**Kick-off: driverless floor cleaner for our own halls**

We clean factory and warehouse floors under contract. We own the machines, run them and pay for their repairs. Night staff are hard to find, so we need an autonomous industrial floor scrubber that sweeps, scrubs and dries in one pass. We will build 200 a year.

**Work**
- Sweep at least 1,000 mm wide and scrub at least 700 mm.
- Clean 3,500 m² an hour.
- Run four hours on a charge, at an average draw of 1,500 W.
- Carry at least 120 L of clean water and room for 150 L of dirty water.

**Where it goes**
- Through 1,300 mm doorways and under 1,500 mm conveyors. It must be no longer than 1,500 mm, for our goods lifts.
- Up 5 % ramps with full tanks, and round within a 2.4 m aisle.
- No more than 450 kg dry.
- Halls at 5 to 40 °C, with wet floors, detergent, grit and pallet splinters.

**Our docking stations stay as they are**
- Two sprung contacts, 36 V and 40 A, on the centre line, 352 and 399 mm above the floor.
- A water nozzle of 20 mm diameter on the centre line, 852 mm up.
- Dirty water goes into floor gullies.

**People**
- It works among pedestrians and near dock edges. It must stop before it reaches either, to IEC 63327.
- Cleaning staff change every brush and empty the debris without tools. Our fitters do the rest on site, so worn parts must come off without stripping the machine.

**Money**
- Build cost under €24,000, with tooling for the whole machine under €250,000.

Processes and suppliers are open.

## Design

## What the halls ask of it

At 0.8 m scrubbed and 1.39 m/s the machine covers 0.8 × 1.39 × 3,600 = 4,000 m²/h. That leaves an eighth for overlap and turns against the 3,500 asked.

The dry budget is 400 kg. The worst load is both tanks full, 141 and 173 L, so about 710 kg in all. On a 5 % ramp with 2 % rolling drag it needs 710 × 9.81 × 0.07 = 490 N.

## Where 300 litres and a battery fit

| Choice | Taken | Rejected, and why |
|---|---|---|
| Running gear | One steered, driven front wheel and two free rear wheels | Two driven rear wheels also turn on the spot, but need a second motor, reducer, brake and drive |
| Scrubbing | Two opposed rollers, 140 × 800 | Two discs scrub as wide, but do not throw debris into a bin; sweeping would need a third brush and motor |
| Tanks | Recovery tank above the clean tank | Side by side at 355 high, even 270 L takes 0.76 m², or 850 × 895 mm, and crowds out battery and drive |
| Large covers | Vacuum-formed ABS | Injection tools of this size, spread over 200 sets a year, would use up the tooling budget |

The clean tank stands on the chassis floor at the rear, with the battery ahead of it. A shelf at 720 mm carries the recovery tank. The price is height: up to 173 kg of water is centred about 900 mm up, so cornering speed must be proved with that tank full.

The side brushes are 400 mm across and 760 apart, which gives the 1,160 mm sweep.

## One wheel that drives and steers

A vertical 1 kW motor drives a 250 mm wheel through a 28:1 reducer. The unit hangs from a crossed roller bearing. Bearing recess and servo bore are cut in one set-up in a 12.7 mm plate, because that holds the gear centres. At 90° of steering the machine turns about the middle of its rear axle.

| Axis | Needs | Has |
|---|---|---|
| Traction | 490 N × 0.125 m = 61 N m | 85 N m, 170 peak |
| Steering at standstill | 0.7 × 2,450 N × 0.08 m / 4 = 34 N m | 100 N m through 50 × 94/18 = 261:1 |
| Each roller | 294 N × 0.3 × 0.07 m = 6.2 N m | 6.6 N m through a 3:1 belt |
| Each side brush | 78 N × 0.3 × 0.17 m = 4 N m | 6.5 N m |
| Deck lift | 45 kg; about 900 N in the slanting rod at the bottom | 2,000 N |

The reducer is rated for 500 kg. With both tanks full, about 250 kg (2,450 N) stands on this wheel.

At the rear I allow up to two thirds of 710 kg, or 237 kg a wheel, doubled for sills to 4,650 N.
- The 30 mm stub sees 4,650 × 33.5 / 2,650 = 59 MPa at its shoulder.
- The 50 × 4 axle tube sees 4,650 × 65 / 6,160 = 49 MPa at the outer hanger.
- A tyre sliding sideways adds 0.7 × 2,325 × 155 = 252,000 N mm, which makes 154 and 90 MPa against yields of 355 and 235. Fatigue at the sharp shoulder and the welds is to be worked out.

## Tools that follow the floor

Deck and side brushes hang on parallel yokes, so they stay level through 65 and 50 mm of lift. Self-locking screw actuators move them. On deck and squeegee the lower pin floats 24 mm against two springs, so they stay pressed down over a dip of a few millimetres. Full deck load is estimated at 60 kg. Eased below its own 45 kg, the deck hangs from its actuator and follows a dip only as far as its bristles reach.

One roller is driven from the left and one from the right, so both sides use the same pieces. The rear roller throws debris through windows in the hood, against a baffle and into a 1.5 L bin.

The side brushes reach past the bumper. Each trails on a sprung arm that swings 28° and brings the brush in by 75 mm, which puts its hard disc behind the bumper's end.

The squeegee is 1,024 mm wide, 112 mm more than the rollers on each side. It swings ±20° on two parallel arms to follow turns. Its beam sits in open slots and pulls out if it snags.

## Tanks under water and vacuum

A relief valve limits the vacuum to 6 kPa. Over 750 × 745 mm that is 3.4 kN on the recovery tank's top, so four moulded columns hold top and bottom apart and the wall is 8 mm. It carries 5 to 6 MPa; its creep in warm water is to be worked out. The clean tank is vented and has 6 mm. Steel stops stand 9 mm off the tanks, and their 8 mm foam pads take up moulding tolerance and growth in warm water.

## What each piece is made of, at 200 a year

| Family | Material and process | What that asks of the shape |
|---|---|---|
| Dome, nose, doors, sills | ABS, vacuum formed and routed | 6 mm for the deep dome, 4 mm below; seams 3 to 6 mm wide |
| Camera pods, pedestal, recess, arches | ABS, injection moulded | 2.6 to 2.8 mm walls, draft |
| Tanks | HDPE, rotationally moulded | Large radii, ports cut afterwards |
| Chassis, yokes, lugs | S235 plate and tube, laser-cut, folded or sawn | Few gauges; folds with one 8 mm radius in 6.35 mm plate |
| Deck, squeegee beam, bin | Stainless 304, because they live in detergent; cut, folded or rolled | Flat blanks with plain bends |
| Steering gears | C45, hobbed, teeth hardened | Bore ground last |
| Hubs and housings | Aluminium, turned | Round, drilled in jigs |
| Squeegee blades | Natural rubber, cut flat | Curved by the beam's webs, to which straps clamp them |

Motors, reducer, slewing bearing, actuators, brushes, battery, sensors, fan, pump and valves are bought. Of the electronics, only the control board for lifts, valves, pump and lamps is our own.

## Stopping

A safety lidar in the nose, a forward drop sensor, one more ahead of each rear wheel, the bumper edge and the roof button each open a safety relay in two channels. That cuts the contactor and closes the brakes. The lidar's field reaches 900 mm, against an estimated 690 mm to stop on a damp floor. Down a 5 % ramp, braking of 1.4² / (2 × 0.69) = 1.42 m/s² loses 0.49 and the stop can grow to 1,050 mm, so the speed there must be capped or the field lengthened. Nearer than the field the robot must creep at 0.2 m/s, from which it should stop in 21 of the edge's 26 mm; the relay can't monitor that speed yet.

## Leads, hoses and loops

Power leads run in the front bay, and most of the water on the right. Loops feed the steered unit, the deck and the brush arms. The side brush leads pass the floor ahead of the swinging motors. A 38 mm stretch hose ends in a spout in the tail, which is drawn out to reach a gully.

## Building and mending

1. Weld and coat the chassis; fit the drive unit.
2. Pin on the deck, then fit rear wheels, side brushes, bumper and squeegee.
3. Fit battery, electrics and clean tank, then the lower covers.
4. Fit shelf, recovery tank and lidar mast, then the dome and doors.

For a roller change the skirt pulls off its magnet and one star knob frees the idler plate. A side brush is raised 50 mm and comes off downward, once three star knobs under its disc are undone by hand. A lower panel comes off alone, by three screws, for the belts. Each 32.5 kg battery module leaves by the right door once one rib is unscrewed and the hoses and leads there are moved aside.

## Check against the brief

| Target | Verdict |
|---|---|
| Sweep 1,000, scrub 700 mm | Met: 1,160 and 800 |
| 3,500 m²/h | Met on straight runs: 4,000 before overlap and turns; with turns at the capped speed, to be tested |
| Four hours at 1,500 W | Met on capacity: 7.2 kWh / 1.5 kW = 4.8 h when new; below 6 kWh, or 83 %, the modules must be changed. The average draw is to be tested; at full brush pressure I expect about 2.4 kW and three hours, so the controls ease the brushes to average 1,500 W; cleaning at that pressure is to be tested, over dips too |
| 120 L and 150 L | Clean water met as carried: 141 brimful, about 123 up to the fill switch, to be measured on the first mouldings; but 12 L lie below the outlet, which must go lower. Dirty water missed in use: the tank holds 173, but its full switch stands 260 mm up and trips at about 127. The switch must hang from the tank's top at the 150 L level, and the float that shuts off the suction, whose cage also reaches down to 260 mm, must close only above it; both heights are to be worked out and tested for foam reaching the fan |
| Door, height, length | Met: 1,160, 1,350 and 1,340 mm |
| 450 kg dry | Met in the mass budget: 400; to be weighed |
| 2.4 m aisle | Met: full circle about 2.06 m |
| 5 % ramp, full | Met on torque; wet grip to be tested |
| Docking, gullies | Met for contacts, at the given heights, and for gullies, by a hand-drawn drain spout. Missed for water: the filler is 852 mm up, but square to a hood that leans 20° there, so a nozzle driven in level jams ahead of its 20.6 mm bore. It must be set level, and the nozzle's reach measured at a station |
| 5 to 40 °C, wet and grit | To be tested |
| Stops for people and edges, IEC 63327 | Missed going forward for a person lying down: the lidar scans about 575 mm up, so the nose needs a second one near the floor; the rest is to be tested. Missed in reverse, where ultrasonic sensors and the roof lidar look out, but are not in the stop circuit. The tail needs a safety lidar, and a drop sensor like the nose's that looks back over the squeegee, on a relay with more inputs |
| Brushes and debris without tools | Met: star knobs hold the rollers and the side brushes, where cap screws would need a key; the bin draws out by hand |
| Worn parts off without stripping | Met for belts, blades, rear wheels and battery; to be tested for the drive unit |
| €24,000, €250,000 tooling | Not costed, which must be done before release; formed covers, a single drive unit and shared deck pieces serve it |

Weak spots, all still open:
- The roller motors have only 6 % in hand at full pressure, with friction taken as 0.3; their current is to be tested on the roughest hall floor. If it is too high, the pressure must come down or the motors grow.
- The bin is small. How often it fills is to be tested, and whether staff can empty it that often is to be asked.
- The rear drop sensors look down just 180 mm ahead of where the tyres touch the floor, so they can stop the robot in time only at low speed. In turns and in reverse, where the forward sensor can't help, the controls cap the speed to suit, and the safety relay must stop the robot above the cap, for which it needs leads for wheel speed and steering angle; the cap is to be tested and costs area.
- The bumper covers about 910 of the 1,160 mm width. A switch on each brush arm must stop the robot when the arm swings in, even if racks then stop it too.

Still to be worked out are the axle's fatigue, the recovery tank's creep, the heights of the full switch, the float and the clean tank's outlet, the level mounting of the water filler, the places of the low nose lidar, the tail's sensors and the brush arms' switches, and the leads and relay inputs for these, for wheel speed and for steering angle. The model that follows has none of this yet, and all of it holds up release.

design.py (build123d, millimetres) builds the pieces and their assembly, and ends with product, the parts list, where each made piece names the folder of its shop programs. Its other words: bodies: what moves as one, the first standing still; joins: how the copies of a body hold; joints: a tree, each at 0 in the pose drawn; stops: copies that meet at the end of a range; loops: pins that close a linkage; couples: gears, screws, belts and cables; rolls: how it runs on the floor; springs: their two ends; cables: drawn only; order: each copy with the way it comes from, and how far; show: about six seconds of the product at work; along: threaded on before the wire is fixed; carries: the load of its use; yearly: how many are made in a year; spec: the ratings, loads, sizes and flows of such a product; drives: what moves each axis. Part 1 of 5:

FILE: design.py
"""Driverless floor scrubber and sweeper. x: to the robot's left, y: to its rear, z: up."""

import contextlib
import functools
import math
from collections import defaultdict, namedtuple

from build123d import *


# Sheet and plate gauges
G16, G11, P5, P6, P8, P10, P13 = 1.52, 3.04, 4.76, 6.35, 7.94, 9.53, 12.7
THIN_R, BRACKET_R, HOOD_R, PLATE_R, TUBE_WALL = 1.6, 3.2, 4, 8, 2  # inside bend radii; the wall of bent tubes

# Body: an upright wall that leans in, and a dome on it
WAIST, ROOF_SEAM, CROWN, CROWN_Y = 723, 1158, 1232, 220
HALF, FRONT, REAR = 466, -623, 663  # the plan at the waist
LEAN, FRONT_LEAN = 0.025, 0.19  # mm a mm of height; the hood's front leans further
FULL_SIDE, FULL_FRONT, FULL_REAR = (4.7, 2.2), (2.6, 3.0), (3.8, 1.9)  # how full the dome's three profiles are
PLAN_FRONT, PLAN_REAR = (2.85, 2.35), (10, 3.7)  # how square the plan is, at the waist and at the crown
WALL, MOULD_WALL, DRAFT = 4, 2.8, 0.01  # formed panels; mouldings, and their draft in mm a mm
DOME_WALL = 6  # the deep draws need it
SEAM, WAIST_GAP, BOND, THICK_BOND = 4, 6, 0.12, 0.17  # gaps between panels; glue lines
SEAL_HALF, SEAL_T, JOINER_Y = 12, 3, (63, 333)  # a stiff sealing profile lies under each roof seam, as far as the joiners; the roof panels rest on it
DOME_FOOT = WAIST + WAIST_GAP
DOME_LEVELS = (DOME_FOOT, 790, 850, 910, 965, 1015, 1055, 1088, 1115, 1138, ROOF_SEAM - 1)
HOOD_SEAM = [(-52, 700), (-8, 835), (232, 1100), (282, 1180)]  # y, z
REAR_TOP = 1040
SHOULDER_SEAM = [(134, 700), (300, 875), (530, REAR_TOP), (760, REAR_TOP)]
HATCH_Y, ROOF_Y, ROOF_BOW = 104, 270, 72
NOSE_Y, NOSE_FOOT, BELT_LINE, TAIL_Y, TAIL_FOOT = -386, 276, 354, 610, 198
DOOR_Y, DOOR_FOOT, DOOR_R, NOTCH_Y, NOTCH_R = 24, 460, 55, -326, 20
SILL_SLANT = [(-9, BELT_LINE), (225, WAIST)]
LOWER_Y, LOWER_FOOT, ARCH_R, FLARE_R, ARCH_FOOT, ARCH_T = 268, 160, 174, 203, 180, 2.6
LOWER_EDGE = [(-175, LOWER_FOOT), (-225, 202), (-346, 202), (-346, 272), (NOSE_Y, 272)]
STRIP_Z, STRIP_H, STRIP_HALF = 670, 28, 378
RECESS_Z, RECESS_W, RECESS_H, RECESS_R, RECESS_DEEP = 563, 228, 112, 46, 70
GRIP_W, GRIP_H = 84, 14
PLUG_D, NOSE_PLUG_Z, SIDE_PLUG = 40, 464, (346, 762)
BAR_Z, BAR, BAR_R, BAR_PITCH, LUG_SPAN = (399, 352), (90, 25, 11), 5, 60, 9
SONAR_Z, SONAR_X, SONAR_Y, SONAR_PITCH, SONAR_D, BEZEL_T = 588, 166, -407, 28, 21, 5
TEAR_TOP, TEAR_FOOT, TEAR_W, TEAR_NECK, SNOUT_W = 1041, 796, 164, 84, 58
SPOT_Z, SNOUT_Z, PORT_Z, PORT_D, FLAP, FLAP_SLIT, PINHOLE = 1018, 955, 852, 66, (92, 78, 2), (78, 3), (35, -4)
POD_AT, POD = (316, 1028), (125, 118, 50)  # y, z; length, height, stand-out
LAMP_AT, LAMP = (78, 756), (68, 40)
HANDLE_FEET, HANDLE_D, HANDLE_RISE, HANDLE_R = ((402, 1143), (505, 1098)), 12, 36, 12
HEIGHT, LIDAR_Y, LIDAR_D, LIDAR_H = 1350, 234, 130, 70
PEDESTAL_TOP, PEDESTAL_D = 1287, (186, 160)
STOP_AT, STOP_Z, STOP_SEAT_D = (130, 372), 1215, 40

# Chassis
FLOOR_Z, SHELF_TOP, EDGE_GAP = 348, 720, 7
FLOOR_TOP, SHELF_Z = FLOOR_Z + P6, SHELF_TOP - P5
RAIL_X, RAIL_ENDS, RAIL, CROSS_YS = 190, (-545, 600), (40, 80, 4), (-215, 560)
POST, POST_WALL, POSTS = 30, 2.5, [(s * 285, y) for y in (-325, 54, 614) for s in (1, -1)]
BRACKET_W, BRACKET_FOOT, BRACKET_H, NOSE_RIB_H = 26, 32, 46, 160
DOOR_RIB_H, DOOR_RIB_FOOT, DOOR_RIB_SCREWS = 335, 48, (23, 39)
BLOCK, HOOD_BLOCK_H = (30, 22, 24), 36  # along the wall, deep, high
HOOD_BLOCK_Y, NOSE_SCREW, FOOT_SCREW_Z, MAGNET_Z = -290, (-404, 498), 748, (520, 660)
HOOD_SCREW, SHOULDER_SCREW = (102, 989), (336, 925)
ROOF_SCREWS = {"Shoulder band": (286, 1145), "Hood": (236, 1145), "Roof": (248, 1171), "Rear roof": (312, 1171), "Hatch": (84, 1171)}
FOOT_SCREW_Y, REAR_SCREW_X, DOOR_RIB_Y, MAGNET = (-12, 152), 250, (-340, -10), (20, 5)
SCREEN_AT, KEY_AT = (-110, 890), (300, 850)  # x, z
REAR_SIDE_BLOCKS, SILL_BLOCKS = ((130, 560), (300, 540)), ((-250, -110), (100,))  # y of those on the floor, and under the shelf
LOWER_BLOCKS, NOSE_BLOCKS, TAIL_BLOCKS = (-295, -160, 215), (-90, 90), (-330, 330)
MAST_TUBE, MAST_W, MAST_X, MAST_R, MAST_FOOT = 25, 50, 405, 130, (40, 90)

# Rear wheels
AXLE_Y, AXLE_Z, AXLE_D, AXLE_WALL, AXLE_HALF, HANGER_X = 350, 155, 50, 4, 393, (RAIL_X + 20, 368)
TYRE_D, TYRE_W, RIM_D, WHEEL_X = 310, 75, 216, 405
WHEEL_BEARING, WHEEL_BEARING_X, SPACER_L = (30, 62, 16), 409, 16
COVER_X, COVER_T, COVER_HUB, SPOKES, COVER_PCD, CAP_MAGNET = 462, 15, 104, 6, 76, (10, 6)

# Steered drive wheel; it carries the nose, and stands in the open between the side brushes
STEER_Y, STEER_RANGE, DRIVE_D, DRIVE_W = -400, 90, 250, 80
SLEW, SLEW_PITCH, SLEW_INNER_PCD, SLEW_OUTER_PCD = (90, 210, 25), 147.5, 112, 187
SEAT_Z, SLEW_RECESS, SERVO_PILOT = FLOOR_Z - P13, 2, 50  # one machined plate centres both the bearing and the servo
SEAT_BORE, SEAT_RECESS_D, SERVO_BORE = 160, SLEW[1] + 0.15, SERVO_PILOT + 0.03
SLEW_Z, SLEW_SCREWS, SEAT_PCD = SEAT_Z + SLEW_RECESS - SLEW[2], 12, 236  # the bearing is an RU148
PAN_D, PAN_LOBE, PAN_RIM, PAN_PCD, PAN_WALL, PAN_DRAFT, PAN_BORE = 252, 58, 4, 276, 2, 0.02, 136  # the grease pan round the gears
MODULE, RING_TEETH, PINION_TEETH, GEAR_W, BACKLASH = 2.5, 94, 18, 20, 0.2
KEYWAY = (5, 10.3)  # DIN 6885 on a 16 shaft: its width, and its floor from the axis
GEAR_Z, PINION_X = SLEW_Z - GEAR_W - 5, MODULE * (RING_TEETH + PINION_TEETH) / 2
ADAPTER_H, MOTOR_PCD, LAY_X, FIRST_STAGE, BEVEL_STAGE, WHEEL_PCD = 43, 145, -83, 3.5, 8, 76
MOTOR_Z = SLEW_Z + SLEW[2] + ADAPTER_H
FINGER, STEER_STOP, STEER_STOP_AT = (112, 24), (30, 50), (16, 100)  # the finger meets a stop 2 degrees past the range

# Lifts: parallel yokes on shoulder screws, each raised by a screw actuator
LINK, LINK_PITCH, YOKE_DROP, YOKE_NOSE = 127, 56, 24, 12
PIVOT_GAP, THRUST_GAP, PIVOT_THREAD = 1.6, 1.15, 13  # beside a yoke and under a swing arm, each with a bush's flange of 1 in it
ACTUATOR_SHUT, EYE_W, CLEVIS_W, LUG_H, LUG_W, TALL_LUG_H = 165, 19.6, 20.4, 28, 30, 86
# Each tool hangs on a pin whose sliders run in windows. The actuator lifts against the windows' ends, and presses deck and squeegee down through two springs.
# Its potentiometer gives the working depth; its lower end switch is set to the end of the lift's range, where 10 or more of the float is left.
SLIDER, SLIDER_AHEAD, WINDOW_W, FRAME_RIM, TONGUE_W, FLOAT = (32, 20.2, 6), 10, 20.6, 8, 10, 24
SPRING_WIRE, SPRING_D, SPRING_COILS, SPRING_FREE, SPRING_FITTED = 2.5, 20, 7.5, 57, 56  # 8.5 N/mm

# Side brushes
SWEPT, BRUSH_D, BRUSH_Y, BRUSH_CAP_D, BRUSH_TOP, BRUSH_RIDGES, BRUSH_PCD = 1160, 400, -340, 296, 105, 80, 62
BRUSH_X = (SWEPT - BRUSH_D) / 2
BRUSH_ARM_Z, CARRIER_Z, SIDE_LIFT, SIDE_YOKE_X, SIDE_YOKE_W, SIDE_PIN = 140, 148, 50, 356, 64, (-280, 183)
SIDE_ACTUATOR_X, SIDE_ACTUATOR_Y = 244, (-184, -326)
# Each brush trails on a sprung arm. Struck, it swings in by 75, behind the bumper's end, against 50 to 80 N.
BRUSH_PIVOT, BRUSH_SWING, BRUSH_ARM_W, ARM_TAIL, ARM_TAIL_W, BOSS_D, BOSS_L = (336, -490), 28, 32, (-59, -10), 24, 24, 40 - 2 * THRUST_GAP
RETURN_L, RETURN_Z = 115, 170  # the arm's spring, from post to post
SIDE_DOWN, BRUSH_KEYWAY = 8, (5, 9.3)  # stroke left for worn bristles; DIN 6885 on a 14 shaft

DECK_Y, DECK_HALF, DECK_LONG, DECK_TOP, DECK_LIFT, DECK_YOKE_W, DECK_PIN = 26, 404, 320, 153, 65, 248, (-20, 203)
DECK_FOOT, DECK_DOWN, DECK_FACE = 25, 10, DECK_HALF + P6  # the bristles take up to the deck's 45 kg while it hangs; DECK_DOWN, the stroke past that, adds 15 kg through the springs
ROLLER_D, ROLLER_L, ROLLER_PITCH, CORE_D, CORE_BORE, ROLLER_ROWS = 140, 800, 160, 76, 60, 20
ROLLER_BEARING, HOUSING_D, HOUSING_H, HOUSING_PCD = (15, 35, 15.9), 70, 18, 54
PULLEYS, BELT_CENTRES, PULLEY_X, BELT_W = (75.3, 24.3), 142.7, 431, 15  # HTD 5M, 48 and 16 teeth
ROLLER_MOTOR_PCD, BELT_TAKE_UP, ROLLER_SLOT = 68, (-6, 1.5), (8.6, 38)
DECK_ACTUATOR_Y, NIPPLE_X = (25, 175), -300
IDLER_PINS, IDLER_KNOB, DOWEL = ((64, 62), (68, -36)), (-56, 58), (6, 12)  # a roller comes out by hand, under the lower panel
SKIRT_X, SKIRT_Y, SKIRT_Z, SKIRT_RETURN, STANDOFF_Z = 463, (-115, 186), (30, 165), 44, (45, 150)
SKIRT_PIN, SKIRT_MAGNET_Z = (6, 4), 90  # the skirt hangs on two pins, and a magnet holds it
SPRAY, JETS, JET_PITCH = (20, 20, 1.5), 12, 65
NIPPLE, PORT = (13, 1.5, 36), (38, 1.5, 42)  # tubes that take a 13 and a 38 hose
BIN, BIN_LIP, BIN_GAP, RUNNER_X = (790, 61, 70), 50, 1, 379  # the rated 1.5 L; its back slopes, so that it draws out sideways ahead of a rear wheel, with the deck down
BIN_MOUTH, BAFFLE_TOP, BAFFLE, BAFFLE_TILT = 11, 146, (30, 37), 25

# Squeegee
SQUEEGEE_W, SQUEEGEE_R, SQUEEGEE_REAR, CHAMBER, BLADE_T, BEAM_TOP = 1024, 1698, 646, 42, 4, 69
SQUEEGEE_CENTRE = SQUEEGEE_REAR - SQUEEGEE_R
BEAM_W = 54
SQUEEGEE_ANGLE = math.degrees(math.asin(SQUEEGEE_W / 2 / (SQUEEGEE_R + BEAM_W / 2)))
CLAMP_Z, CLAMP_SCREWS, GUIDE_D, GUIDE_H, KNOB_X, CASTOR_AT, CASTOR_D = 45, 5, 90, 29, 150, (215, 560), 40
SQUEEGEE_HINGE, SQUEEGEE_LIFT, FRAME_W, FRAME_END, SQUEEGEE_ACTUATOR_Y = (400, 105), 14.5, 276, 520, (378, 488)
ARM_X, ARM_Y, ARM_L, ARM_W, SWING = 70, 430, 170, 24, 20
SQUEEGEE_DOWN, CENTRING_Y, CENTRING_L = 7, 511, 62
KEEPER_SPACER, KEEPER_PITCH, WEAR_STRIP = (15, 10.3), 28, (90, 12, 1)

# Bumper
BUMPER_FRONT, BUMPER_Z, BUMPER_D, RAIL_IN = -664, 200, 30, 24
EDGE_D, EDGE_T = 45, 2.5  # the hollow contact edge gives by 26 before it is solid; from the creep speed of 0.2 m/s the robot stops in 21
BUMPER_BOW, BUMPER_TURN, BUMPER_RUN, BUMPER_CORNER, BUMPER_END = 1450, 8, 60, 200, 40
TOP_RAIL, TOP_RAIL_Z, RAIL_SEAM, BUMPER_SCREW_Y = (20, 30), 233, 0.1, (-530, -485)
BUMPER_FACE = RAIL_X + RAIL[0] / 2 + P13

# Tanks, battery and what stands round them
TANK_WALL, DIRTY_WALL = 6, 8  # at the relief valve's 6 kPa the recovery tank's wall carries 5 to 6 MPa
TANK_PLAY, STOP_PAD = 9, (24, 30, 8)  # foam pads on the tanks' stops take up a moulding's 1 % and its growth in warm water
CLEAN_TANK, CLEAN_Y, CLEAN_R = (850, 512, 355), 334, (70, 20, 20)  # 141 L; radii: plan, top, bottom
DIRTY_TANK, DIRTY_Y, DIRTY_R = (750, 745, 370), 157.5, (110, 90, 14)  # 173 L
COLUMNS, COLUMN_D, SUMP = (344, 260), (56, 84), (76, 70)  # four columns hold its top and bottom apart under vacuum
LID_Y, LID_D, LID_T, LID_PCD, MOUTH_D, NECK_H = 5, 226, 6, 204, 160, 18
GASKET_D, GASKET_T, GASKET_ROOM, CAGE_PCD = 184, 6, 4, 90  # the foam is drawn free; the lid squeezes it by a third
CLEAN_PORT_X, CLEAN_PORTS_Z, VENT_AT, VENT_WAY, TOP_SWITCH_AT = 335, (390, 675), (70, 554), (130, 624), (290, 545)
LOW_LEVEL, FULL_SWITCH_AT = 412, (140, DIRTY_Y - DIRTY_TANK[1] / 2, SHELF_TOP + DIRTY_TANK[2] - 110)
SUCTION_Y, DRAIN_AT, EXHAUST_AT, DIFFUSER_AT = 365, (-112, 616), (70, -535), (95, -564)
CLEAN_OUT, CLEAN_OUT_AT, CLEAN_OUT_END = (160, 5), (135, 850), 663
FILLER_AT, FILLER_D, FILLER_L, COCK_AT, RELIEF_AT = (-355, 910), 50, 106, (330, 520), (-150, 110)  # the hand filler (x, z), the clean tank's drain and the vacuum relief
FILLER_R = FILLER_D / 2 - 0.1
SPOUT_X, SPOUT_Z, SPOUT_D, SPOUT_END = -385, 240, 44, 676  # the drain hose ends in the tail, behind the squeegee
HOSE_D = {13: 17, 32: 38, 38: 45}  # by bore
BATTERY, BATTERY_Y, BATTERY_LUG_Y = (464, 304, 160), -129, 97  # each of two stacked modules; they go out by the right door, with its rear rib unscrewed
FAN_Y, FAN_PCD, BUFFER_H = -325, 170, 25
BOX_AT, BOX, BOARD = (350, -190), (130, 200, 48), (100, 160, 1.6)
BOARD_HOLES = [(a * (BOARD[0] / 2 - 5), b * (BOARD[1] / 2 - 5)) for a in (1, -1) for b in (1, -1)]
PLUG_ROWS = (-63.5, -52, -38.5, -24, -9.5, 5, 17, 26, 35, 44, 54.5, 65)  # of the keyed plugs along the edge of the control board
PLUG_MOUTH, PEG_D, PEG_BACK = 1.2 - BOARD[0] / 2, 3, (6.6, None, *[4.6] * 10)  # a Mini-Fit, a JST XH and ten Micro-Fit; the x of their mouths, and their pegs behind these
EAR, EAR_T = 14, 4  # the screw ears of boxed units
FLOOR_UNITS = [("Traction drive", -270, -440, 0), ("Steering drive", 270, -440, 0), ("Brush drive", 365, -5, 0), ("Converter", 178, -535, 90), ("Contactor", -150, -520, 0), ("Main fuse", -165, -405, 0),
               ("Service plug", -170, -315, 90), ("Branch fuses", 170, -318, 90), ("Strainer", -380, 15, 0), ("Pump", -365, -130, 0), ("Water valve", -385, -271, 0)]  # x, y, turn
DROP_AT, SIDE_WAY = (425, 170), (355, -400)  # the drop sensors; the ways to the side brushes, ahead of their motors' swing
HUNG_UNITS = [*[("Drop sensor", s * DROP_AT[0], DROP_AT[1], 90) for s in (1, -1)], ("Drain valve", *DRAIN_AT, 90)]
SHELF_UNITS = [("Computer", 190, -440, 90), ("Safety relay", 185, -300, 90), ("Inertial unit", -180, -300, 90), ("Fill valve", -190, -440, 90)]
FLOOR_WAYS = [(-290, -5, 48), (295, 20, 30), *[(s * SIDE_WAY[0], SIDE_WAY[1], 30) for s in (1, -1)], (0, 624, 60), (*VENT_WAY, 30), (-205, 628, 30)]  # x, y, diameter; each has a snap bushing
SHELF_WAYS = [(350, -250, 60), (-345, -250, 60), (*EXHAUST_AT, 48), (0, 620, 60), (VENT_WAY[0] - 5, VENT_WAY[1] - 6, 48)]
FLOOR_PORTS, SHELF_PORTS = [(*DRAIN_AT, 52), (*EXHAUST_AT, 40), (*COCK_AT, 60)], [(*DRAIN_AT, 66), (VENT_AT[0] + 8, VENT_AT[1] + 9, 64), (*TOP_SWITCH_AT, 44)]  # room for fittings

# ISO metric screws: pitch, tapping drill, clearance hole
PITCH = {3: 0.5, 4: 0.7, 5: 0.8, 6: 1, 8: 1.25, 10: 1.5, 12: 1.75}
TAP_DRILL = {3: 2.5, 4: 3.3, 5: 4.2, 6: 5, 8: 6.8, 10: 8.5, 12: 10.2}
CLEARANCE = {3: 3.2, 4: 4.5, 5: 5.5, 6: 6.6, 8: 9, 10: 11, 12: 13.5}

UP, DOWN = (Align.CENTER, Align.CENTER, Align.MIN), (Align.CENTER, Align.CENTER, Align.MAX)
X, Y, Z = Vector(1, 0, 0), Vector(0, 1, 0), Vector(0, 0, 1)
SIDES = ((1, "left"), (-1, "right"))


# ---------------------------------------------------------------- features that many pieces share

# A hole is given once, with the screw or bush that goes into it (see "how it goes together"), and each piece cuts its own.
Hole = namedtuple("Hole", "at along d depth tap ream sink flat", defaults=(0, False, 0, False))
HOLES = defaultdict(list)


def bores(piece):
    cutters = []
    for h in HOLES[piece]:
        r, core = h.d / 2, TAP_DRILL[h.d] / 2 if h.tap else h.d / 2
        mouth = [(h.sink / 2 + 1, -1), (r, h.sink / 2 - r)] if h.sink else [(r, -1)]
        thread = [(r, h.tap), (core, h.tap)] if h.tap else []
        outline = [(0, -1), *mouth, *thread, (core, h.depth), (0, h.depth + (0 if h.flat else 0.6 * core))]
        cutters.append(Solid.revolve(Face(Wire.make_polygon([(u, 0, v) for u, v in outline])), 360, Axis.Z).moved(Plane(h.at, z_dir=h.along).location * Rot(0, 0, 90)))
    return cutters


def drilled(piece, blank):
    with BuildPart() as p:
        add(blank)
        if HOLES[piece]:
            add(bores(piece), mode=Mode.SUBTRACT)
    return p.part


def shape(points, radius=0):
    """A face through corner points, all rounded, or each by the radius that follows it."""
    area = sum(a[0] * b[1] - a[1] * b[0] for a, b in zip(points, [*points[1:], points[0]]))
    with BuildSketch() as s:
        Polygon(*[p[:2] for p in (points if area > 0 else points[::-1])], align=None)
        for p in points:
            if r := (p[2] if len(p) > 2 else radius):
                fillet(s.vertices().sort_by_distance((p[0], p[1], 0))[0], r)
    return s.sketch


def plate(piece, outline, thickness):
    with BuildPart() as p:
        extrude(outline, amount=thickness, dir=Z)
    return drilled(piece, p.part)


def turned(profile):
    """A solid of revolution about z, from its (r, z) outline."""
    with BuildPart() as p:
        revolve(Plane.XZ * shape(profile), Axis.Z)
    return p.part


def sleeve(outer, bore, low, high):
    return turned([(bore / 2, low), (outer / 2, low), (outer / 2, high), (bore / 2, high)])


def box_section(w, h, wall):
    with BuildSketch() as s:
        RectangleRounded(w, h, 1.5 * wall)
        RectangleRounded(w - 2 * wall, h - 2 * wall, 0.5 * wall, mode=Mode.SUBTRACT)
    return s.sketch


def box_tube(piece, w, h, wall, length):
    return plate(piece, box_section(w, h, wall), length)


def folded(points, t, r, length):
    """Sheet bent along x: points (y, z) run along its outer face, turning left, and r is the inside radius."""
    run = [Vector(*p) for p in points]
    normals = [Z.cross(b - a).normalized() for a, b in zip(run, run[1:])]
    inner = [p + (m + n) * (t / (1 + m.dot(n))) for p, m, n in zip(run, [normals[0], *normals], [*normals, normals[-1]])]
    bend = [0, *[1] * (len(run) - 2), 0]
    with BuildPart() as p:
        extrude(Plane.YZ * shape([(q.X, q.Y, (r + t) * b) for q, b in zip(run, bend)] + [(q.X, q.Y, r * b) for q, b in zip(inner, bend)][::-1]), amount=length / 2, both=True)
    return p.part


def swept(path, outer, wall=0):
    with BuildPart() as p:
        with BuildSketch(Plane(path @ 0, z_dir=path % 0)):
            Circle(outer / 2)
            if wall:
                Circle(outer / 2 - wall, mode=Mode.SUBTRACT)
        sweep(path=path)
    return p.part


def polar(d, count, start=0):
    return [(d / 2 * math.cos(a), d / 2 * math.sin(a)) for a in (math.radians(start + 360 * k / count) for k in range(count))]


def star(count, root, tip, land=0.6):
    """A ridged round outline."""
    return Wire.make_polygon([(r * math.cos(a), r * math.sin(a)) for k in range(count) for r, f in ((root, -0.4), (tip, -land / 2), (tip, land / 2), (root, 0.4)) for a in [2 * math.pi * (k + f) / count]])


def right_hand(part):
    with BuildPart() as p:
        add(part)
        mirror(about=Plane.YZ, mode=Mode.REPLACE)
    return p.part


# ---------------------------------------------------------------- the skin

def section(z):
    """Half width, middle and half length of the body's plan at a height."""
    up, lean = max(z - WAIST, 0), LEAN * (z - WAIST)
    h = up / (CROWN - WAIST)
    side, fore, aft = ((1 - h ** p) ** (1 / q) for p, q in (FULL_SIDE, FULL_FRONT, FULL_REAR))
    front = CROWN_Y + (FRONT - CROWN_Y + lean + FRONT_LEAN * up) * fore
    rear = CROWN_Y + (REAR - CROWN_Y - lean) * aft
    return (HALF - lean) * side, (front + rear) / 2, (rear - front) / 2, *(a + (b - a) * h * h for a, b in (PLAN_FRONT, PLAN_REAR))


def fullness(x, y, z):
    """Under 1 inside the skin, over 1 outside."""
    half, middle, long, n_front, n_rear = section(z)
    n = n_front if y < middle else n_rear
    return (abs(x / half) ** n + abs((y - middle) / long) ** n) ** (1 / n)


def outward(p, e=0.005):
    x, y, z = p
    return Vector(fullness(x + e, y, z) - fullness(x - e, y, z), fullness(x, y + e, z) - fullness(x, y - e, z), fullness(x, y, z + 2 * e) * 2 - fullness(x, y, z + e) * 2).normalized()


def depth_of(p):
    """How far a point lies under the skin."""
    q = Vector(p) + outward(p)
    return (1 - fullness(*p)) / (fullness(*q) - fullness(*p))


def round_skin(angle, z, depth=0):
    """The point at that height and depth under the skin, at an angle round the plan (0 on the left side, -90 in front)."""
    c, s, level = math.cos(math.radians(angle)), math.sin(math.radians(angle)), z
    for _ in range(6 if depth else 1):
        half, middle, long = section(level)[:3]
        r = 1 / fullness(half * c, middle + long * s, level)
        p = (half * r * c, middle + long * r * s, level)
        n = outward(p)
        level = z + depth * n.Z
    return Vector(p[0] - n.X * depth, p[1] - n.Y * depth, z)


def seat(p):
    """A plane that touches the skin at p: z points out, y up the wall."""
    n = outward(p)
    return Plane(p, x_dir=Vector(0, 0, 1).cross(n), z_dir=n)


def on_side(y, z, side=1):
    half, middle, long, n_front, n_rear = section(z)
    n = n_front if y < middle else n_rear
    return seat((side * half * (1 - abs((y - middle) / long) ** n) ** (1 / n), y, z))


def on_end(x, z, end=-1):
    half, middle, long, n_front, n_rear = section(z)
    n = n_front if end < 0 else n_rear
    return seat((x, middle + end * long * (1 - abs(x / half) ** n) ** (1 / n), z))


def on_top(x, y):
    low, high = WAIST, CROWN - 0.02
    for _ in range(26):
        z = (low + high) / 2
        low, high = (z, high) if fullness(x, y, z) < 1 else (low, z)
    return (x, y, z)


def level_line(start, end, z, depth):
    n = max(6, round((end - start) / 3))
    return Edge.make_spline([round_skin(start + (end - start) * k / n, z, depth) for k in range(n + 1)], parameters=list(range(n + 1)))


def roof_line(half, y, depth):
    points = []
    for k in range(19):
        x = half * (k / 9 - 1)
        n = Vector(0, 0, 0)
        for _ in range(3 if depth else 1):
            p = on_top(x + depth * n.X, y + depth * n.Y)
            n = outward(p) if p[2] < CROWN - 0.1 else Vector(0, 0, 1)
        points.append(Vector(x, y, p[2] - depth * n.Z))
    return Edge.make_spline(points, parameters=list(range(19)))


def between(a, b):
    return Wire([a, Edge.make_line(a @ 1, b @ 1), b, Edge.make_line(b @ 0, a @ 0)])


@functools.cache
def wall(start, end, levels, outer, inner):
    """What lies between two depths under the skin, from one angle to another, lofted through level sections."""
    return Solid.make_loft([between(level_line(start, end, z, outer), level_line(start, end, z, inner)) for z in levels])


@functools.cache
def roof(front, rear, outer, inner, half=356):
    """The same for the crown, lofted through cross sections."""
    n = max(3, round((rear - front) / 35))
    return Solid.make_loft([between(*(roof_line(half, front + (rear - front) * k / n, d) for d in (outer, inner))) for k in range(n + 1)])


def hood_seam(shift):
    return [(y + shift, z, 250 if 0 < k < 3 else 0) for k, (y, z) in enumerate(HOOD_SEAM)]


def shoulder_seam(shift):
    return [(y - 0.7 * shift, z + shift, (0, 500, 30, 0)[k]) for k, (y, z) in enumerate(SHOULDER_SEAM)]


def hood_outline():
    return shape([*hood_seam(-SEAM / 2), (-700, 1180), (-700, 700)])


def shoulder_outline():
    return shape([*shoulder_seam(SEAM / 3), (760, 1180), *hood_seam(SEAM / 2)[::-1]])


def rear_shell_outline():
    return shape([*shoulder_seam(-SEAM / 3), (760, 700)])


def door_outline(gap=0):
    return shape([(NOSE_Y + SEAM / 2 - gap, 760), (NOSE_Y + SEAM / 2 - gap, DOOR_FOOT - gap), (DOOR_Y + gap, DOOR_FOOT - gap, DOOR_R + gap), (DOOR_Y + gap, 760)])


def sill_outline():
    (y0, z0), (y1, z1) = SILL_SLANT
    with BuildSketch() as s:
        add(shape([(NOSE_Y + SEAM / 2, z0 - 30), (y0 - SEAM / 2 - (y1 - y0) * 30 / (z1 - z0), z0 - 30), (y1 - SEAM / 2 + (y1 - y0) * 30 / (z1 - z0), z1 + 30), (NOSE_Y + SEAM / 2, z1 + 30)]))
        add(door_outline(SEAM), mode=Mode.SUBTRACT)
        with Locations((NOTCH_Y, DOOR_FOOT - SEAM)):
            Circle(NOTCH_R, mode=Mode.SUBTRACT)
    return s.sketch


def rear_side_outline():
    (y0, z0), (y1, z1) = SILL_SLANT
    slope = (y1 - y0) / (z1 - z0)
    with BuildSketch() as s:
        add(shape([(y0 + SEAM / 2, z0 + SEAM / 2), (LOWER_Y + SEAM / 2, z0 + SEAM / 2, 8), (LOWER_Y + SEAM / 2, 150), (TAIL_Y - SEAM / 2, 150), (TAIL_Y - SEAM / 2, z1 + 30), (y1 + SEAM / 2 + slope * 30, z1 + 30)]))
        with Locations((AXLE_Y, AXLE_Z)):
            Circle(ARCH_R, mode=Mode.SUBTRACT)
    return s.sketch


def lower_outline():
    with BuildSketch() as s:
        add(shape([(NOSE_Y + SEAM / 2, 380), (NOSE_Y + SEAM / 2, LOWER_EDGE[4][1]), (*LOWER_EDGE[3], 34), (*LOWER_EDGE[2], 10), (*LOWER_EDGE[1], 60), LOWER_EDGE[0], (LOWER_EDGE[0][0], 130), (LOWER_Y - SEAM / 2, 130), (LOWER_Y - SEAM / 2, 380)]))
        with Locations((AXLE_Y, AXLE_Z)):
            Circle(ARCH_R, mode=Mode.SUBTRACT)
    return s.sketch


def arch_outline():
    with BuildSketch() as s:
        with Locations((AXLE_Y + 10, AXLE_Z - 4)):
            Circle(FLARE_R)
        add(shape([(LOWER_Y, 250), (AXLE_Y + 10, 250), (AXLE_Y + 10, AXLE_Z - 4 + FLARE_R), (LOWER_Y, AXLE_Z - 4 + FLARE_R)]))
        add(shape([(AXLE_Y, 150), (TAIL_Y, 150), (TAIL_Y, TAIL_FOOT), (AXLE_Y, TAIL_FOOT)]))
        fillet(s.vertices().sort_by_distance((560, TAIL_FOOT, 0))[0], 15)
        add(shape([(LOWER_Y + SEAM / 2, 150), (TAIL_Y - SEAM / 2, 150), (TAIL_Y - SEAM / 2, 400), (LOWER_Y + SEAM / 2, 400)]), mode=Mode.INTERSECT)
        with Locations((AXLE_Y, AXLE_Z)):
            Circle(ARCH_R, mode=Mode.SUBTRACT)
    return s.sketch


def nose_outline():
    with BuildSketch() as s:
        Rectangle(1200, 1600)
        with Locations((0, STRIP_Z)):
            SlotOverall(2 * STRIP_HALF, STRIP_H, mode=Mode.SUBTRACT)
        with Locations((0, RECESS_Z)):
            RectangleRounded(RECESS_W, RECESS_H, RECESS_R, mode=Mode.SUBTRACT)
        with Locations((0, WAIST)):
            RectangleRounded(GRIP_W, 2 * GRIP_H, 10, mode=Mode.SUBTRACT)
    return s.sketch


def roof_outline(rear):
    """The crown's plan in front of its bowed seam, or behind it."""
    y = ROOF_Y + (SEAM / 2 if rear else -SEAM / 2)
    with BuildSketch() as s:
        with BuildLine():
            ThreePointArc((-360, y - 6), (0, y + ROOF_BOW), (360, y - 6))
            Polyline((360, y - 6), (360, 600 if rear else 0), (-360, 600 if rear else 0), (-360, y - 6))
        make_face()
        if not rear:
            with Locations((0, LIDAR_Y)):
                Circle(LIDAR_D / 2 + 6, mode=Mode.SUBTRACT)
    return s.sketch


# A formed panel: the blank that leaves the tool, the y between which it is cropped, and the outline that is routed, on its plane
Panel = namedtuple("Panel", "blank crop outline plane", defaults=(None, None, Plane.YZ))
PANELS = {
    "Hood": Panel((wall, -216, 36, DOME_LEVELS, 0, DOME_WALL), None, hood_outline),
    "Shoulder band": Panel((wall, -36, 216, DOME_LEVELS, 0, DOME_WALL), None, shoulder_outline),
    "Rear shell": Panel((wall, 0, 180, DOME_LEVELS[:7], 0, DOME_WALL), None, rear_shell_outline),
    "Hatch": Panel((roof, -325, HATCH_Y - SEAM / 2, 0, DOME_WALL)),
    "Roof": Panel((roof, HATCH_Y + SEAM / 2, 355, 0, DOME_WALL), None, lambda: roof_outline(False), Plane.XY),
    "Rear roof": Panel((roof, 255, 520, 0, DOME_WALL), None, lambda: roof_outline(True), Plane.XY),
    "Nose": Panel((wall, -150, -30, (NOSE_FOOT, WAIST), 0, WALL), (-700, NOSE_Y - SEAM / 2), nose_outline, Plane.XZ),
    "Tail": Panel((wall, 40, 140, (TAIL_FOOT, WAIST), 0, WALL), (TAIL_Y + SEAM / 2, 700)),
    "Diffuser": Panel((wall, -146, -34, (STRIP_Z - 19, STRIP_Z + 19), WALL + BOND, WALL + BOND + 3), (-700, -448)),
    "Door": Panel((wall, -40, 6, (DOOR_FOOT, WAIST), 0, WALL), None, door_outline),
    "Sill": Panel((wall, -40, 24, (BELT_LINE + SEAM / 2, WAIST), 0, WALL), None, sill_outline),
    "Rear side": Panel((wall, -8, 47, (ARCH_FOOT, WAIST), 0, WALL), None, rear_side_outline),
    "Lower panel": Panel((wall, -40, 26, (LOWER_FOOT, BELT_LINE - SEAM / 2), 0, WALL), None, lower_outline),
    "Arch": Panel((wall, 16, 47, (ARCH_FOOT, BELT_LINE + 6), -BOND - ARCH_T, -BOND), None, arch_outline),
}


@functools.cache
def panel(name):
    blank, crop, outline, plane = PANELS[name]
    with BuildPart() as p:
        add(blank[0](*blank[1:]))
        if blank[0] is roof:
            with Locations((0, 0, ROOF_SEAM + 1)):
                Box(1000, 1400, 200, align=UP, mode=Mode.INTERSECT)
        if crop:
            with Locations((0, sum(crop) / 2, 500)):
                Box(1200, crop[1] - crop[0], 1000, mode=Mode.INTERSECT)
        if outline:
            extrude(plane * outline(), amount=1400, both=True, mode=Mode.INTERSECT)
    return p.part


def make_hood():
    return drilled("Hood", panel("Hood"))


def make_shoulder_band():
    return drilled("Shoulder band", panel("Shoulder band"))


def make_rear_shell():
    return drilled("Rear shell", panel("Rear shell"))


def make_hatch():
    return drilled("Hatch", panel("Hatch"))


def make_roof():
    return drilled("Roof", panel("Roof"))


def make_rear_roof():
    return drilled("Rear roof", panel("Rear roof"))


def make_nose():
    return drilled("Nose", panel("Nose"))


def make_tail():
    return drilled("Tail", panel("Tail"))


def make_diffuser():
    return panel("Diffuser")


def make_door_left():
    return panel("Door")


def make_door_right():
    return right_hand(panel("Door"))


def make_sill_left():
    return panel("Sill")


def make_sill_right():
    return right_hand(panel("Sill"))


def make_rear_side_left():
    return panel("Rear side")


def make_rear_side_right():
    return right_hand(panel("Rear side"))


def make_lower_panel_left():
    return panel("Lower panel")


def make_lower_panel_right():
    return right_hand(panel("Lower panel"))


def make_arch_left():
    return panel("Arch")


def make_arch_right():
    return right_hand(panel("Arch"))


# ---------------------------------------------------------------- fittings on the skin, each built on its seat

def layer(place, wide, high, outer, inner):
    """The layer between two depths under the skin, some way round a seat and in that seat's coordinates."""
    half, middle, long = section(place.origin.Z)[:3]
    x, y, z = place.origin
    angle = math.degrees(math.atan2((y - middle) / long, x / half))
    turn = wide / (round_skin(angle + 1, z) - round_skin(angle - 1, z)).length
    levels = tuple(z + high * (k / 4 - 0.5) for k in range(5))
    return wall(angle - turn, angle + turn, levels, outer, inner).moved(place.location.inverse())


def joiner(place, size, screws, high):
    """A strap behind a seam, with a boss for each screw."""
    under = DOME_WALL + BOND
    with BuildPart() as p:
        add(layer(place, size[0] + 90, high, under, under + 4))
        with BuildSketch():
            RectangleRounded(*size, 10)
        extrude(amount=60, both=True, mode=Mode.INTERSECT)
        with Locations(*[place.location.inverse() * on_side(*s).offset(-under - 2).location for s in screws]):
            Cylinder(7, 12, align=DOWN)
    return p.part


def hood_joiner_seat(side=1):
    return on_side(HOOD_SCREW[0] + 28, HOOD_SCREW[1] - 8, side)


def rear_joiner_seat(side=1):
    return on_side(SHOULDER_SCREW[0] + 22, SHOULDER_SCREW[1] - 14, side)


def roof_joiner_seat(side=1):
    return on_side(sum(JOINER_Y) / 2, ROOF_SEAM, side)


@functools.cache
def joiner_blank(name):
    if name == "Roof":
        return joiner(roof_joiner_seat(), (JOINER_Y[1] - JOINER_Y[0], 76), ROOF_SCREWS.values(), 76)
    return joiner(*((hood_joiner_seat(), (90, 50), [HOOD_SCREW]) if name == "Hood" else (rear_joiner_seat(), (84, 60), [SHOULDER_SCREW])), 90)


def make_hood_joiner_left():
    return drilled("Hood joiner left", joiner_blank("Hood"))


def make_hood_joiner_right():
    return drilled("Hood joiner right", right_hand(joiner_blank("Hood")))


def make_rear_joiner_left():
    return drilled("Rear joiner left", joiner_blank("Rear"))


def make_rear_joiner_right():
    return drilled("Rear joiner right", right_hand(joiner_blank("Rear")))


def make_roof_joiner_left():
    return drilled("Roof joiner left", joiner_blank("Roof"))


def make_roof_joiner_right():
    return drilled("Roof joiner right", right_hand(joiner_blank("Roof")))


def tear_seat():
    return on_end(0, (TEAR_TOP + TEAR_FOOT) / 2)


def snout(inset=0):
    """The visor over the front camera, or what lies so far inside its roof and cheeks; its front stays open."""
    with BuildPart() as p:
        extrude(Plane.YZ * shape([(-18 - 0.02 * inset, -9), (20 - 0.57 * inset, 48 - 0.83 * inset), (98 - 1.6 * inset, -15), (20, -25)]), amount=SNOUT_W, both=True)
        for z in (-60, 60):
            with BuildSketch(Plane.XY.offset(z)):
                Rectangle(SNOUT_W - 2 * (inset + DRAFT * z), 300)
        loft(mode=Mode.INTERSECT)
        top = max(p.faces(), key=lambda f: f.normal_at().dot(Y + Z))
        fillet(top.edges().sort_by(SortBy.LENGTH)[-2:], 10 - inset)
    return p.part


def flap_outline(gap=0):
    x, y = FLAP[0] / 2 + gap, FLAP[1] / 2 + gap
    return shape([(-x, y, 20 + gap), (-x, -y, 38 + gap), (x, -y, 38 + gap), (x, y, 20 + gap)])


def make_fill_flap():
    """Cross-slit rubber: the station's nozzle pushes its four leaves into the coupling's funnel."""
    with BuildSketch() as s:
        add(flap_outline())
        SlotOverall(*FLAP_SLIT, mode=Mode.SUBTRACT)
        Rectangle(1, PORT_D, mode=Mode.SUBTRACT)
    return plate("Fill flap", s.sketch, FLAP[2])


def make_camera_panel():
    """The teardrop on the hood, with the camera's visor and a window for the fill flap."""
    place = tear_seat()
    foot, top, spot, port = (place.to_local_coords(on_end(0, z).offset(1.5).origin).Y for z in (TEAR_FOOT, TEAR_TOP, SPOT_Z, PORT_Z))
    r, face = TEAR_W / 2, -BOND - MOULD_WALL
    with BuildSketch() as outline:
        with BuildLine():
            ThreePointArc((-r, foot + r), (0, foot), (r, foot + r))
            for s in (1, -1):
                TangentArc((s * r, foot + r), (s * TEAR_NECK / 2, top), tangent=(0, 1))
            Line((-TEAR_NECK / 2, top), (TEAR_NECK / 2, top))
        make_face()
        fillet(outline.vertices().group_by(Axis.Y)[-1], 18)
        with Locations((0, port)):
            add(flap_outline(1.5), mode=Mode.SUBTRACT)
        with Locations((0, spot)):
            RectangleRounded(57, 31, 3, mode=Mode.SUBTRACT)
            with Locations(PINHOLE):
                Circle(2, mode=Mode.SUBTRACT)
    with BuildPart() as p:
        add(layer(place, 260, 320, face, -BOND))
        extrude(outline.sketch, amount=60, both=True, mode=Mode.INTERSECT)
        add(snout() & layer(place, 160, 200, -70, face + 1))
        add(snout(MOULD_WALL), mode=Mode.SUBTRACT)
    return p.part


def pod_window():
    """The pod's front face, which looks ahead and outward, in the pod's coordinates."""
    return Plane((22 - 0.44 * (POD[2] - 24), 0, 24), x_dir=(0, 1, 0), z_dir=(-1, 0, 0.44))


def pod_body(inset=0):
    """The outside of a camera pod, or what lies so far inside it."""
    long, high, out = POD
    with BuildPart() as p:
        for z in (-20 - inset, out - inset):
            front, rear, h = 22 - 0.44 * (out - z) + 1.1 * inset, 52 + (long - 17) / 64 * (out - z) - 2 * inset, high - 14 + 0.31 * (out - z) - 2 * inset
            with BuildSketch(Plane.XY.offset(z)):
                with Locations(((front + rear) / 2, 0)):
                    RectangleRounded(rear - front, h, 5 - inset)
        loft()
    return p.part


def pod_opening(long):
    """The camera's window, drawn by a slide toward the front."""
    middle = pod_window().origin
    with BuildPart() as p:
        for x in (12, -long):
            with BuildSketch(Plane.YZ.offset(middle.X + x)):
                with Locations((0, middle.Z - 1)):
                    RectangleRounded(65 - 4 * DRAFT * x, 28 - 4 * DRAFT * x, 3)
        loft()
    return p.part


@functools.cache
def pod_blank():
    with BuildPart() as p:
        add(pod_body())
        add([pod_body(MOULD_WALL), pod_opening(20), layer(on_side(*POD_AT), 420, 190, -BOND, 34)], mode=Mode.SUBTRACT)
    return p.part


def make_camera_pod_left():
    return pod_blank()


def make_camera_pod_right():
    return right_hand(pod_blank())


THROAT_END = (RECESS_W - 36, RECESS_H - 28, RECESS_R - 16)
LEDGE, LEDGE_T = (80, 70), 4.2
CLIFF, CLIFF_AT = (30, 22, 18), (-60, 8)  # it looks 25 degrees down, at the floor 1400 ahead of the drive wheel


def throat(inset=0):
    """The outside of the recess in the nose, or what lies so far inside it."""
    with BuildPart() as p:
        for z in (inset, inset - RECESS_DEEP):
            sizes = [b + (a - b) * (1 + z / RECESS_DEEP) for a, b in zip((RECESS_W + 6, RECESS_H + 6, RECESS_R + 3), THROAT_END)]
            with BuildSketch(Plane.XY.offset(z)):
                RectangleRounded(sizes[0] - 2 * inset, sizes[1] - 2 * inset, sizes[2] - inset)
        loft()
    return p.part


def liner_blank():
    """The black throat in the nose, with a ledge behind it for the single-line lidar."""
    place, under = on_end(0, RECESS_Z), WALL + BOND
    with BuildPart() as p:
        add(layer(place, 320, 180, under, under + MOULD_WALL))
        with BuildSketch():
            RectangleRounded(RECESS_W + 24, RECESS_H + 26, RECESS_R + 12)
        extrude(amount=40, both=True, mode=Mode.INTERSECT)
        add(throat() - layer(place, 300, 160, -12, under + 1))
        add(throat(MOULD_WALL), mode=Mode.SUBTRACT)
        with BuildSketch(Plane.XY.offset(-RECESS_DEEP)):
            RectangleRounded(THROAT_END[0] - 22, THROAT_END[1] - 18, THROAT_END[2] - 8)
        extrude(amount=MOULD_WALL + 1, mode=Mode.SUBTRACT)
        for run in (0, LEDGE[1]):
            with BuildSketch(Plane.XY.offset(-RECESS_DEEP - run)):
                with Locations((0, (LEDGE_T - THROAT_END[1]) / 2)):
                    Rectangle(LEDGE[0] - 2 * DRAFT * run, LEDGE_T - 2 * DRAFT * run)
        loft()
    return p.part


def make_recess_liner():
    return drilled("Recess liner", liner_blank())


def make_recess_window():
    return plate("Recess window", RectangleRounded(THROAT_END[0] - 8, THROAT_END[1] - 8, THROAT_END[2] - 4), 3)


def make_grip_plate():
    return plate("Grip plate", RectangleRounded(GRIP_W + 26, GRIP_H + 10, 3), 2)


def make_sonar_bezel():
    with BuildSketch() as s:
        SlotCenterToCenter(SONAR_PITCH + 4, 32)
        with GridLocations(SONAR_PITCH, 0, 2, 1):
            Circle(SONAR_D / 2 + 0.5, mode=Mode.SUBTRACT)
    return plate("Sonar bezel", s.sketch, BEZEL_T)


def pedestal_cone(inset=0):
    foot, top = PEDESTAL_D[0] / 2 + 4, PEDESTAL_D[1] / 2
    return turned([(0, 1205), (foot - inset, 1205), (top - 0.8 * inset, PEDESTAL_TOP - inset), (0, PEDESTAL_TOP - inset)])


def under_pedestal(gap):
    return roof(LIDAR_Y - 125, LIDAR_Y + 125, -gap, 44, 125).moved(Pos(0, -LIDAR_Y))


def make_pedestal():
    with BuildPart() as p:
        add(pedestal_cone())
        add([pedestal_cone(MOULD_WALL), under_pedestal(BOND)], mode=Mode.SUBTRACT)
        with Locations((0, 0, PEDESTAL_TOP)):
            Cylinder(LIDAR_D / 2 + 1.5, 4 * MOULD_WALL, mode=Mode.SUBTRACT)
    return p.part


def handle_path(side):
    a, b = (on_side(*foot, side) for foot in HANDLE_FEET)
    with BuildLine() as line:
        FilletPolyline(a.origin, a.offset(HANDLE_RISE).origin, b.offset(HANDLE_RISE).origin, b.origin, radius=HANDLE_R)
    return line.wire()


def make_handle_left():
    return drilled("Handle left", swept(handle_path(1), HANDLE_D))


def make_handle_right():
    return drilled("Handle right", right_hand(swept(handle_path(1), HANDLE_D)))


def make_charging_bar():
    return plate("Charging bar", RectangleRounded(*BAR[:2], BAR_R), BAR[2])


def block(piece, high, lean):
    """A sawn ABS block that is bonded behind a panel: z up, its glue face toward +y and mitred to the wall's lean."""
    wide, deep = BLOCK[:2]
    with BuildPart() as p:
        extrude(Plane.YZ * shape([(-deep, -high / 2), (lean * high / 2, -high / 2), (-lean * high / 2, high / 2), (-deep, high / 2)]), amount=wide / 2, both=True)
    return drilled(piece, p.part)


def hood_block_lean():
    n = on_side(HOOD_BLOCK_Y, SHELF_TOP + HOOD_BLOCK_H / 2).z_dir
    return round(n.Z / math.hypot(n.X, n.Y), 3)


def make_panel_block():
    return block("Panel block", BLOCK[2], LEAN)


def make_lower_block():
    return block("Lower block", BLOCK[2], LEAN)


def make_hood_block():
    return block("Hood block", HOOD_BLOCK_H, hood_block_lean())


# ---------------------------------------------------------------- chassis

def plan(z, ways):
    """The body's plan a little inside the skin, in arcs, with holes for hoses and cables."""
    angles = (-90, -72, -54, -36, -18, 0, 20, 32, 39, 45, 51, 58, 70, 90)
    with BuildSketch() as s:
        with BuildLine():
            for a, b in zip(angles, angles[1:]):
                points = [round_skin(t, z, EDGE_GAP) for t in (a, (a + b) / 2, b)]
                for side in (1, -1):
                    if b in (20, 90):
                        Line(*[(side * q.X, q.Y) for q in points[::2]])
                    else:
                        ThreePointArc(*[(side * q.X, q.Y) for q in points])
        make_face()
        for x, y, d in ways:
            with Locations((x, y)):
                Circle(d / 2, mode=Mode.SUBTRACT)
    return s.sketch


def make_floor():
    with BuildSketch() as s:
        add(plan(FLOOR_Z, FLOOR_WAYS + FLOOR_PORTS + [(0, STEER_Y, SEAT_BORE), (PINION_X, STEER_Y, SERVO_PILOT + 2)]))
        with Locations((0, FRONT - 10)):
            RectangleRounded(110, 60, 10, mode=Mode.SUBTRACT)  # room behind the lower charging bar, and for its lead
            RectangleRounded(34, 150, 12, mode=Mode.SUBTRACT)
        with Locations((0, -50), (0, 100), (0, 205), (0, 310), (0, 470)):
            RectangleRounded(240, 70, 25, mode=Mode.SUBTRACT)  # drains, which also let cooling air in
        with Locations((295, 180), (-295, 180)):
            RectangleRounded(100, 120, 25, mode=Mode.SUBTRACT)
    return plate("Floor", s.sketch, P6)

def make_shelf():
    with BuildSketch() as s:
        add(plan(SHELF_Z, SHELF_WAYS + SHELF_PORTS + [(*tuple(filler_knee())[:2], 72)]))
        with Locations((0, DIRTY_Y)):
            with GridLocations(220, 220, 3, 3):
                RectangleRounded(150, 150, 30, mode=Mode.SUBTRACT)
    return plate("Shelf", s.sketch, P5)


def make_rail():
    return box_tube("Rail", *RAIL, RAIL_ENDS[1] - RAIL_ENDS[0])


def make_cross_tube():
    return box_tube("Cross tube", *RAIL, 2 * RAIL_X - RAIL[0])


def make_post():
    return box_tube("Post", POST, POST, POST_WALL, SHELF_Z - P10 - FLOOR_TOP)


def make_post_cap():
    return plate("Post cap", RectangleRounded(POST, POST, 4), P10)


def gear_outline(inset=0):
    """Round the ring gear and its pinion."""
    with BuildSketch() as s:
        Circle(PAN_D / 2 - inset)
        with Locations((PINION_X / 2, 0)):
            SlotCenterToCenter(PINION_X, PAN_LOBE - 2 * inset)
        fillet(s.vertices().filter_by_position(Axis.X, PAN_D / 2 - 15, PAN_D / 2 + PAN_RIM), 12 + inset)
    return s.sketch


def eared_outline():
    with BuildSketch() as s:
        add(gear_outline(-PAN_RIM))
        with PolarLocations(PAN_PCD / 2 - 8, 4, 45):
            SlotCenterToCenter(16, 20)
        fillet([v for v in s.vertices() if abs(math.hypot(v.X, v.Y) - PAN_D / 2 - PAN_RIM) < 0.01 and abs(abs(v.X) - abs(v.Y)) < 20], 7)
        with Locations((RAIL_X, 0)):
            Rectangle(RAIL[0] + 1, PAN_D, mode=Mode.SUBTRACT)
    return s.sketch


def seat_blank(stock=1):
    return plate("Steering seat", eared_outline() - Circle(SEAT_BORE / 2) - Pos(PINION_X, 0) * Circle(SERVO_BORE / 2 - stock), P13)


def make_steering_seat():
    """z = 0 against the floor plate. The bearing's recess and the servo's bore are cut in one set-up, which holds the gears' centres to 0.1."""
    blank = seat_blank(0)
    with BuildPart() as p:
        add(blank)
        with Locations((0, 0, P13)):
            Cylinder(SEAT_RECESS_D / 2, 2 * SLEW_RECESS, mode=Mode.SUBTRACT)
    return p.part


PAN_H = SEAT_Z - GEAR_Z + 9.5


def pan_body(inset=0):
    """The outside of the gear pan, or what lies so far inside it."""
    outlines = [Pos(0, 0, z) * gear_outline(inset + PAN_DRAFT * (PAN_H - z)) for z in (inset, PAN_H)]
    with BuildPart() as p:
        loft(outlines)
        fillet(p.edges().group_by(Axis.Z)[0], 5 - inset)
    return p.part


def pan_blank(flange):
    bodies = pan_body(), pan_body(PAN_WALL)
    with BuildPart() as p:
        add(bodies[0])
        extrude(Pos(0, 0, PAN_H - PAN_WALL) * flange, amount=PAN_WALL, dir=Z)
        add(bodies[1], mode=Mode.SUBTRACT)
        fillet(p.faces().sort_by(Axis.Z)[-1].inner_wires()[0].edges(), 3)
    return p.part


def make_gear_pan():
    """Keeps grease in and grit out; the reducer's flange turns in its bore."""
    blank, outline = pan_blank(Circle(PINION_X + PAN_LOBE)), eared_outline()
    with BuildPart() as p:
        add(blank)
        extrude(outline, amount=PAN_H, dir=Z, mode=Mode.INTERSECT)
        Cylinder(PAN_BORE / 2, PAN_H, mode=Mode.SUBTRACT)
    return drilled("Gear pan", p.part)


def make_steering_stop():
    return plate("Steering stop", shape([(0, 0), (STEER_STOP[0], 0), (*STEER_STOP, 12), (0, STEER_STOP[1], 2)]), P10)


def make_steering_finger():
    """Lies on the traction motor's flange, under two of its screws."""
    reach, wide = FINGER
    with BuildSketch() as s:
        Circle(86)
        add(shape([(-38, -90), (-38, 90), (-90, 90), (-90, -90)]), mode=Mode.INTERSECT)
        with Locations((-reach / 2, 0)):
            RectangleRounded(reach, wide, 3)
        Circle(61, mode=Mode.SUBTRACT)
    return plate("Steering finger", s.sketch, P8)


def make_bumper_pad():
    return plate("Bumper pad", RectangleRounded(74, 56, 4), P13)


def saddled(points, y, z, d):
    return shape(points) - Pos(y, z) * Circle(d / 2)


def make_axle_hanger():
    return plate("Axle hanger", saddled([(-75, FLOOR_Z - AXLE_Z), (-38, 0, 4), (38, 0, 4), (75, FLOOR_Z - AXLE_Z)], 0, 0, AXLE_D + 0.2), P10)


def make_axle():
    return sleeve(AXLE_D, AXLE_D - 2 * AXLE_WALL, -AXLE_HALF, AXLE_HALF)


def angle_bracket(piece, high, foot=BRACKET_FOOT):
    """Its foot lies on z = 0; the leg's outer face, toward +y, leans as the skin does."""
    return drilled(piece, folded([(-foot, 0), (0, 0), (-LEAN * high, high)], P6, PLATE_R, BRACKET_W))


def make_shell_bracket():
    return angle_bracket("Shell bracket", BRACKET_H)


def make_nose_rib():
    return angle_bracket("Nose rib", NOSE_RIB_H)


def make_door_rib():
    return angle_bracket("Door rib", DOOR_RIB_H, DOOR_RIB_FOOT)


MAST_TOP = SHELF_TOP + DIRTY_TANK[2] + STOP_PAD[2] + MAST_TUBE / 2


def mast_path():
    with BuildLine() as line:
        FilletPolyline((-MAST_X, 0, SHELF_TOP + P5), (-MAST_X, 0, MAST_TOP), (MAST_X, 0, MAST_TOP), (MAST_X, 0, SHELF_TOP + P5), radius=MAST_R)
    return line.wire()


def make_mast_hoop():
    path = mast_path()
    with BuildPart() as p:
        with BuildSketch(Plane(path @ 0, x_dir=X, z_dir=Z)):
            add(box_section(MAST_TUBE, MAST_TUBE, TUBE_WALL))
        sweep(path=path)
    return p.part


def make_mast_foot():
    return plate("Mast foot", RectangleRounded(*MAST_FOOT, 5) - Circle(4), P5)


def make_mast():
    return box_tube("Mast", MAST_W, MAST_TUBE, TUBE_WALL, HEIGHT - LIDAR_H - P5 - MAST_TOP - MAST_TUBE / 2)


def make_lidar_plate():
    return plate("Lidar plate", Circle(LIDAR_D / 2 - 5) - Pos(0, 36) * Circle(11) - Circle(4), P5)


def make_tank_pad():
    return plate("Tank pad", Rectangle(300, MAST_TUBE), STOP_PAD[2])


def make_stop_pad():
    return plate("Stop pad", Rectangle(*STOP_PAD[:2]), STOP_PAD[2])


# ---------------------------------------------------------------- turned pieces, by their (r, z) outlines

STUB_END = WHEEL_BEARING_X + 2 * WHEEL_BEARING[2] + SPACER_L - 0.5 - AXLE_HALF
STANDOFF_L, ROLLER_END = SKIRT_X - DECK_FACE, DECK_FACE - ROLLER_L / 2
PULLEY_END, SPIGOT_R = PULLEY_X + BELT_W + 9.5, CORE_BORE / 2 - 0.2
HUB_H, SEAT_R = BRUSH_ARM_Z - 7 - BRUSH_TOP, ROLLER_BEARING[0] / 2 + 0.005  # a k6 seat
ROOT_R, TIP_R = ({n: MODULE * (n / 2 + k) for n in (RING_TEETH, PINION_TEETH)} for k in (-1.25, 1))
PROFILES = {
    # welded into the axle tube; two 6206 bearings slide on
    "Stub axle": [(0, -40), (19.9, -40), (20.9, -39), (20.9, 0), (AXLE_D / 2, 0), (AXLE_D / 2, 10), (18, 10), (18, WHEEL_BEARING_X - AXLE_HALF), (14.99, WHEEL_BEARING_X - AXLE_HALF), (14.99, STUB_END - 1), (13.99, STUB_END), (0, STUB_END)],
    "Bearing spacer": [(15.2, 0), (18, 0), (18, SPACER_L), (15.2, SPACER_L)],
    # its pilot enters the slewing bearing; the reducer's pilot enters its bore
    "Ring gear": [(31, 0), (TIP_R[RING_TEETH], 0), (TIP_R[RING_TEETH], GEAR_W), (67, GEAR_W), (67, GEAR_W + 5), (44.97, GEAR_W + 5), (44.97, GEAR_W + 9), (43.97, GEAR_W + 10), (30, GEAR_W + 10), (30, 1)],
    "Pinion": [(8.5, 0), (TIP_R[PINION_TEETH], 0), (TIP_R[PINION_TEETH], GEAR_W + 2), (8.5, GEAR_W + 2), (8, GEAR_W + 1.5), (8, 0.5)],
    "Motor adapter": [(20, -5), (43.97, -5), (44.97, -4), (44.97, 0), (67, 0), (67, ADAPTER_H - 14), (82, ADAPTER_H - 14), (82, ADAPTER_H), (41, ADAPTER_H), (40, ADAPTER_H - 1), (40, ADAPTER_H - 4), (20, ADAPTER_H - 4)],
    "Brush hub": [(7.5, -6), (14.4, -6), (14.9, -5.5), (14.9, 0), (40, 0), (40, 9), (39, 10), (18, 10), (18, HUB_H - 1), (17, HUB_H), (7.5, HUB_H), (7, HUB_H - 0.5), (7, -5.5)],
    # z runs outward from the roller's end
    "Roller shaft": [(0, -26), (SPIGOT_R - 2, -26), (SPIGOT_R, -24), (SPIGOT_R, 0.6), (SPIGOT_R + 3.2, 0.6), (SPIGOT_R + 3.2, 3), (9.5, 3), (9.5, ROLLER_END), (SEAT_R, ROLLER_END), (SEAT_R, 56), (7, 56.5), (0, 56.5)],
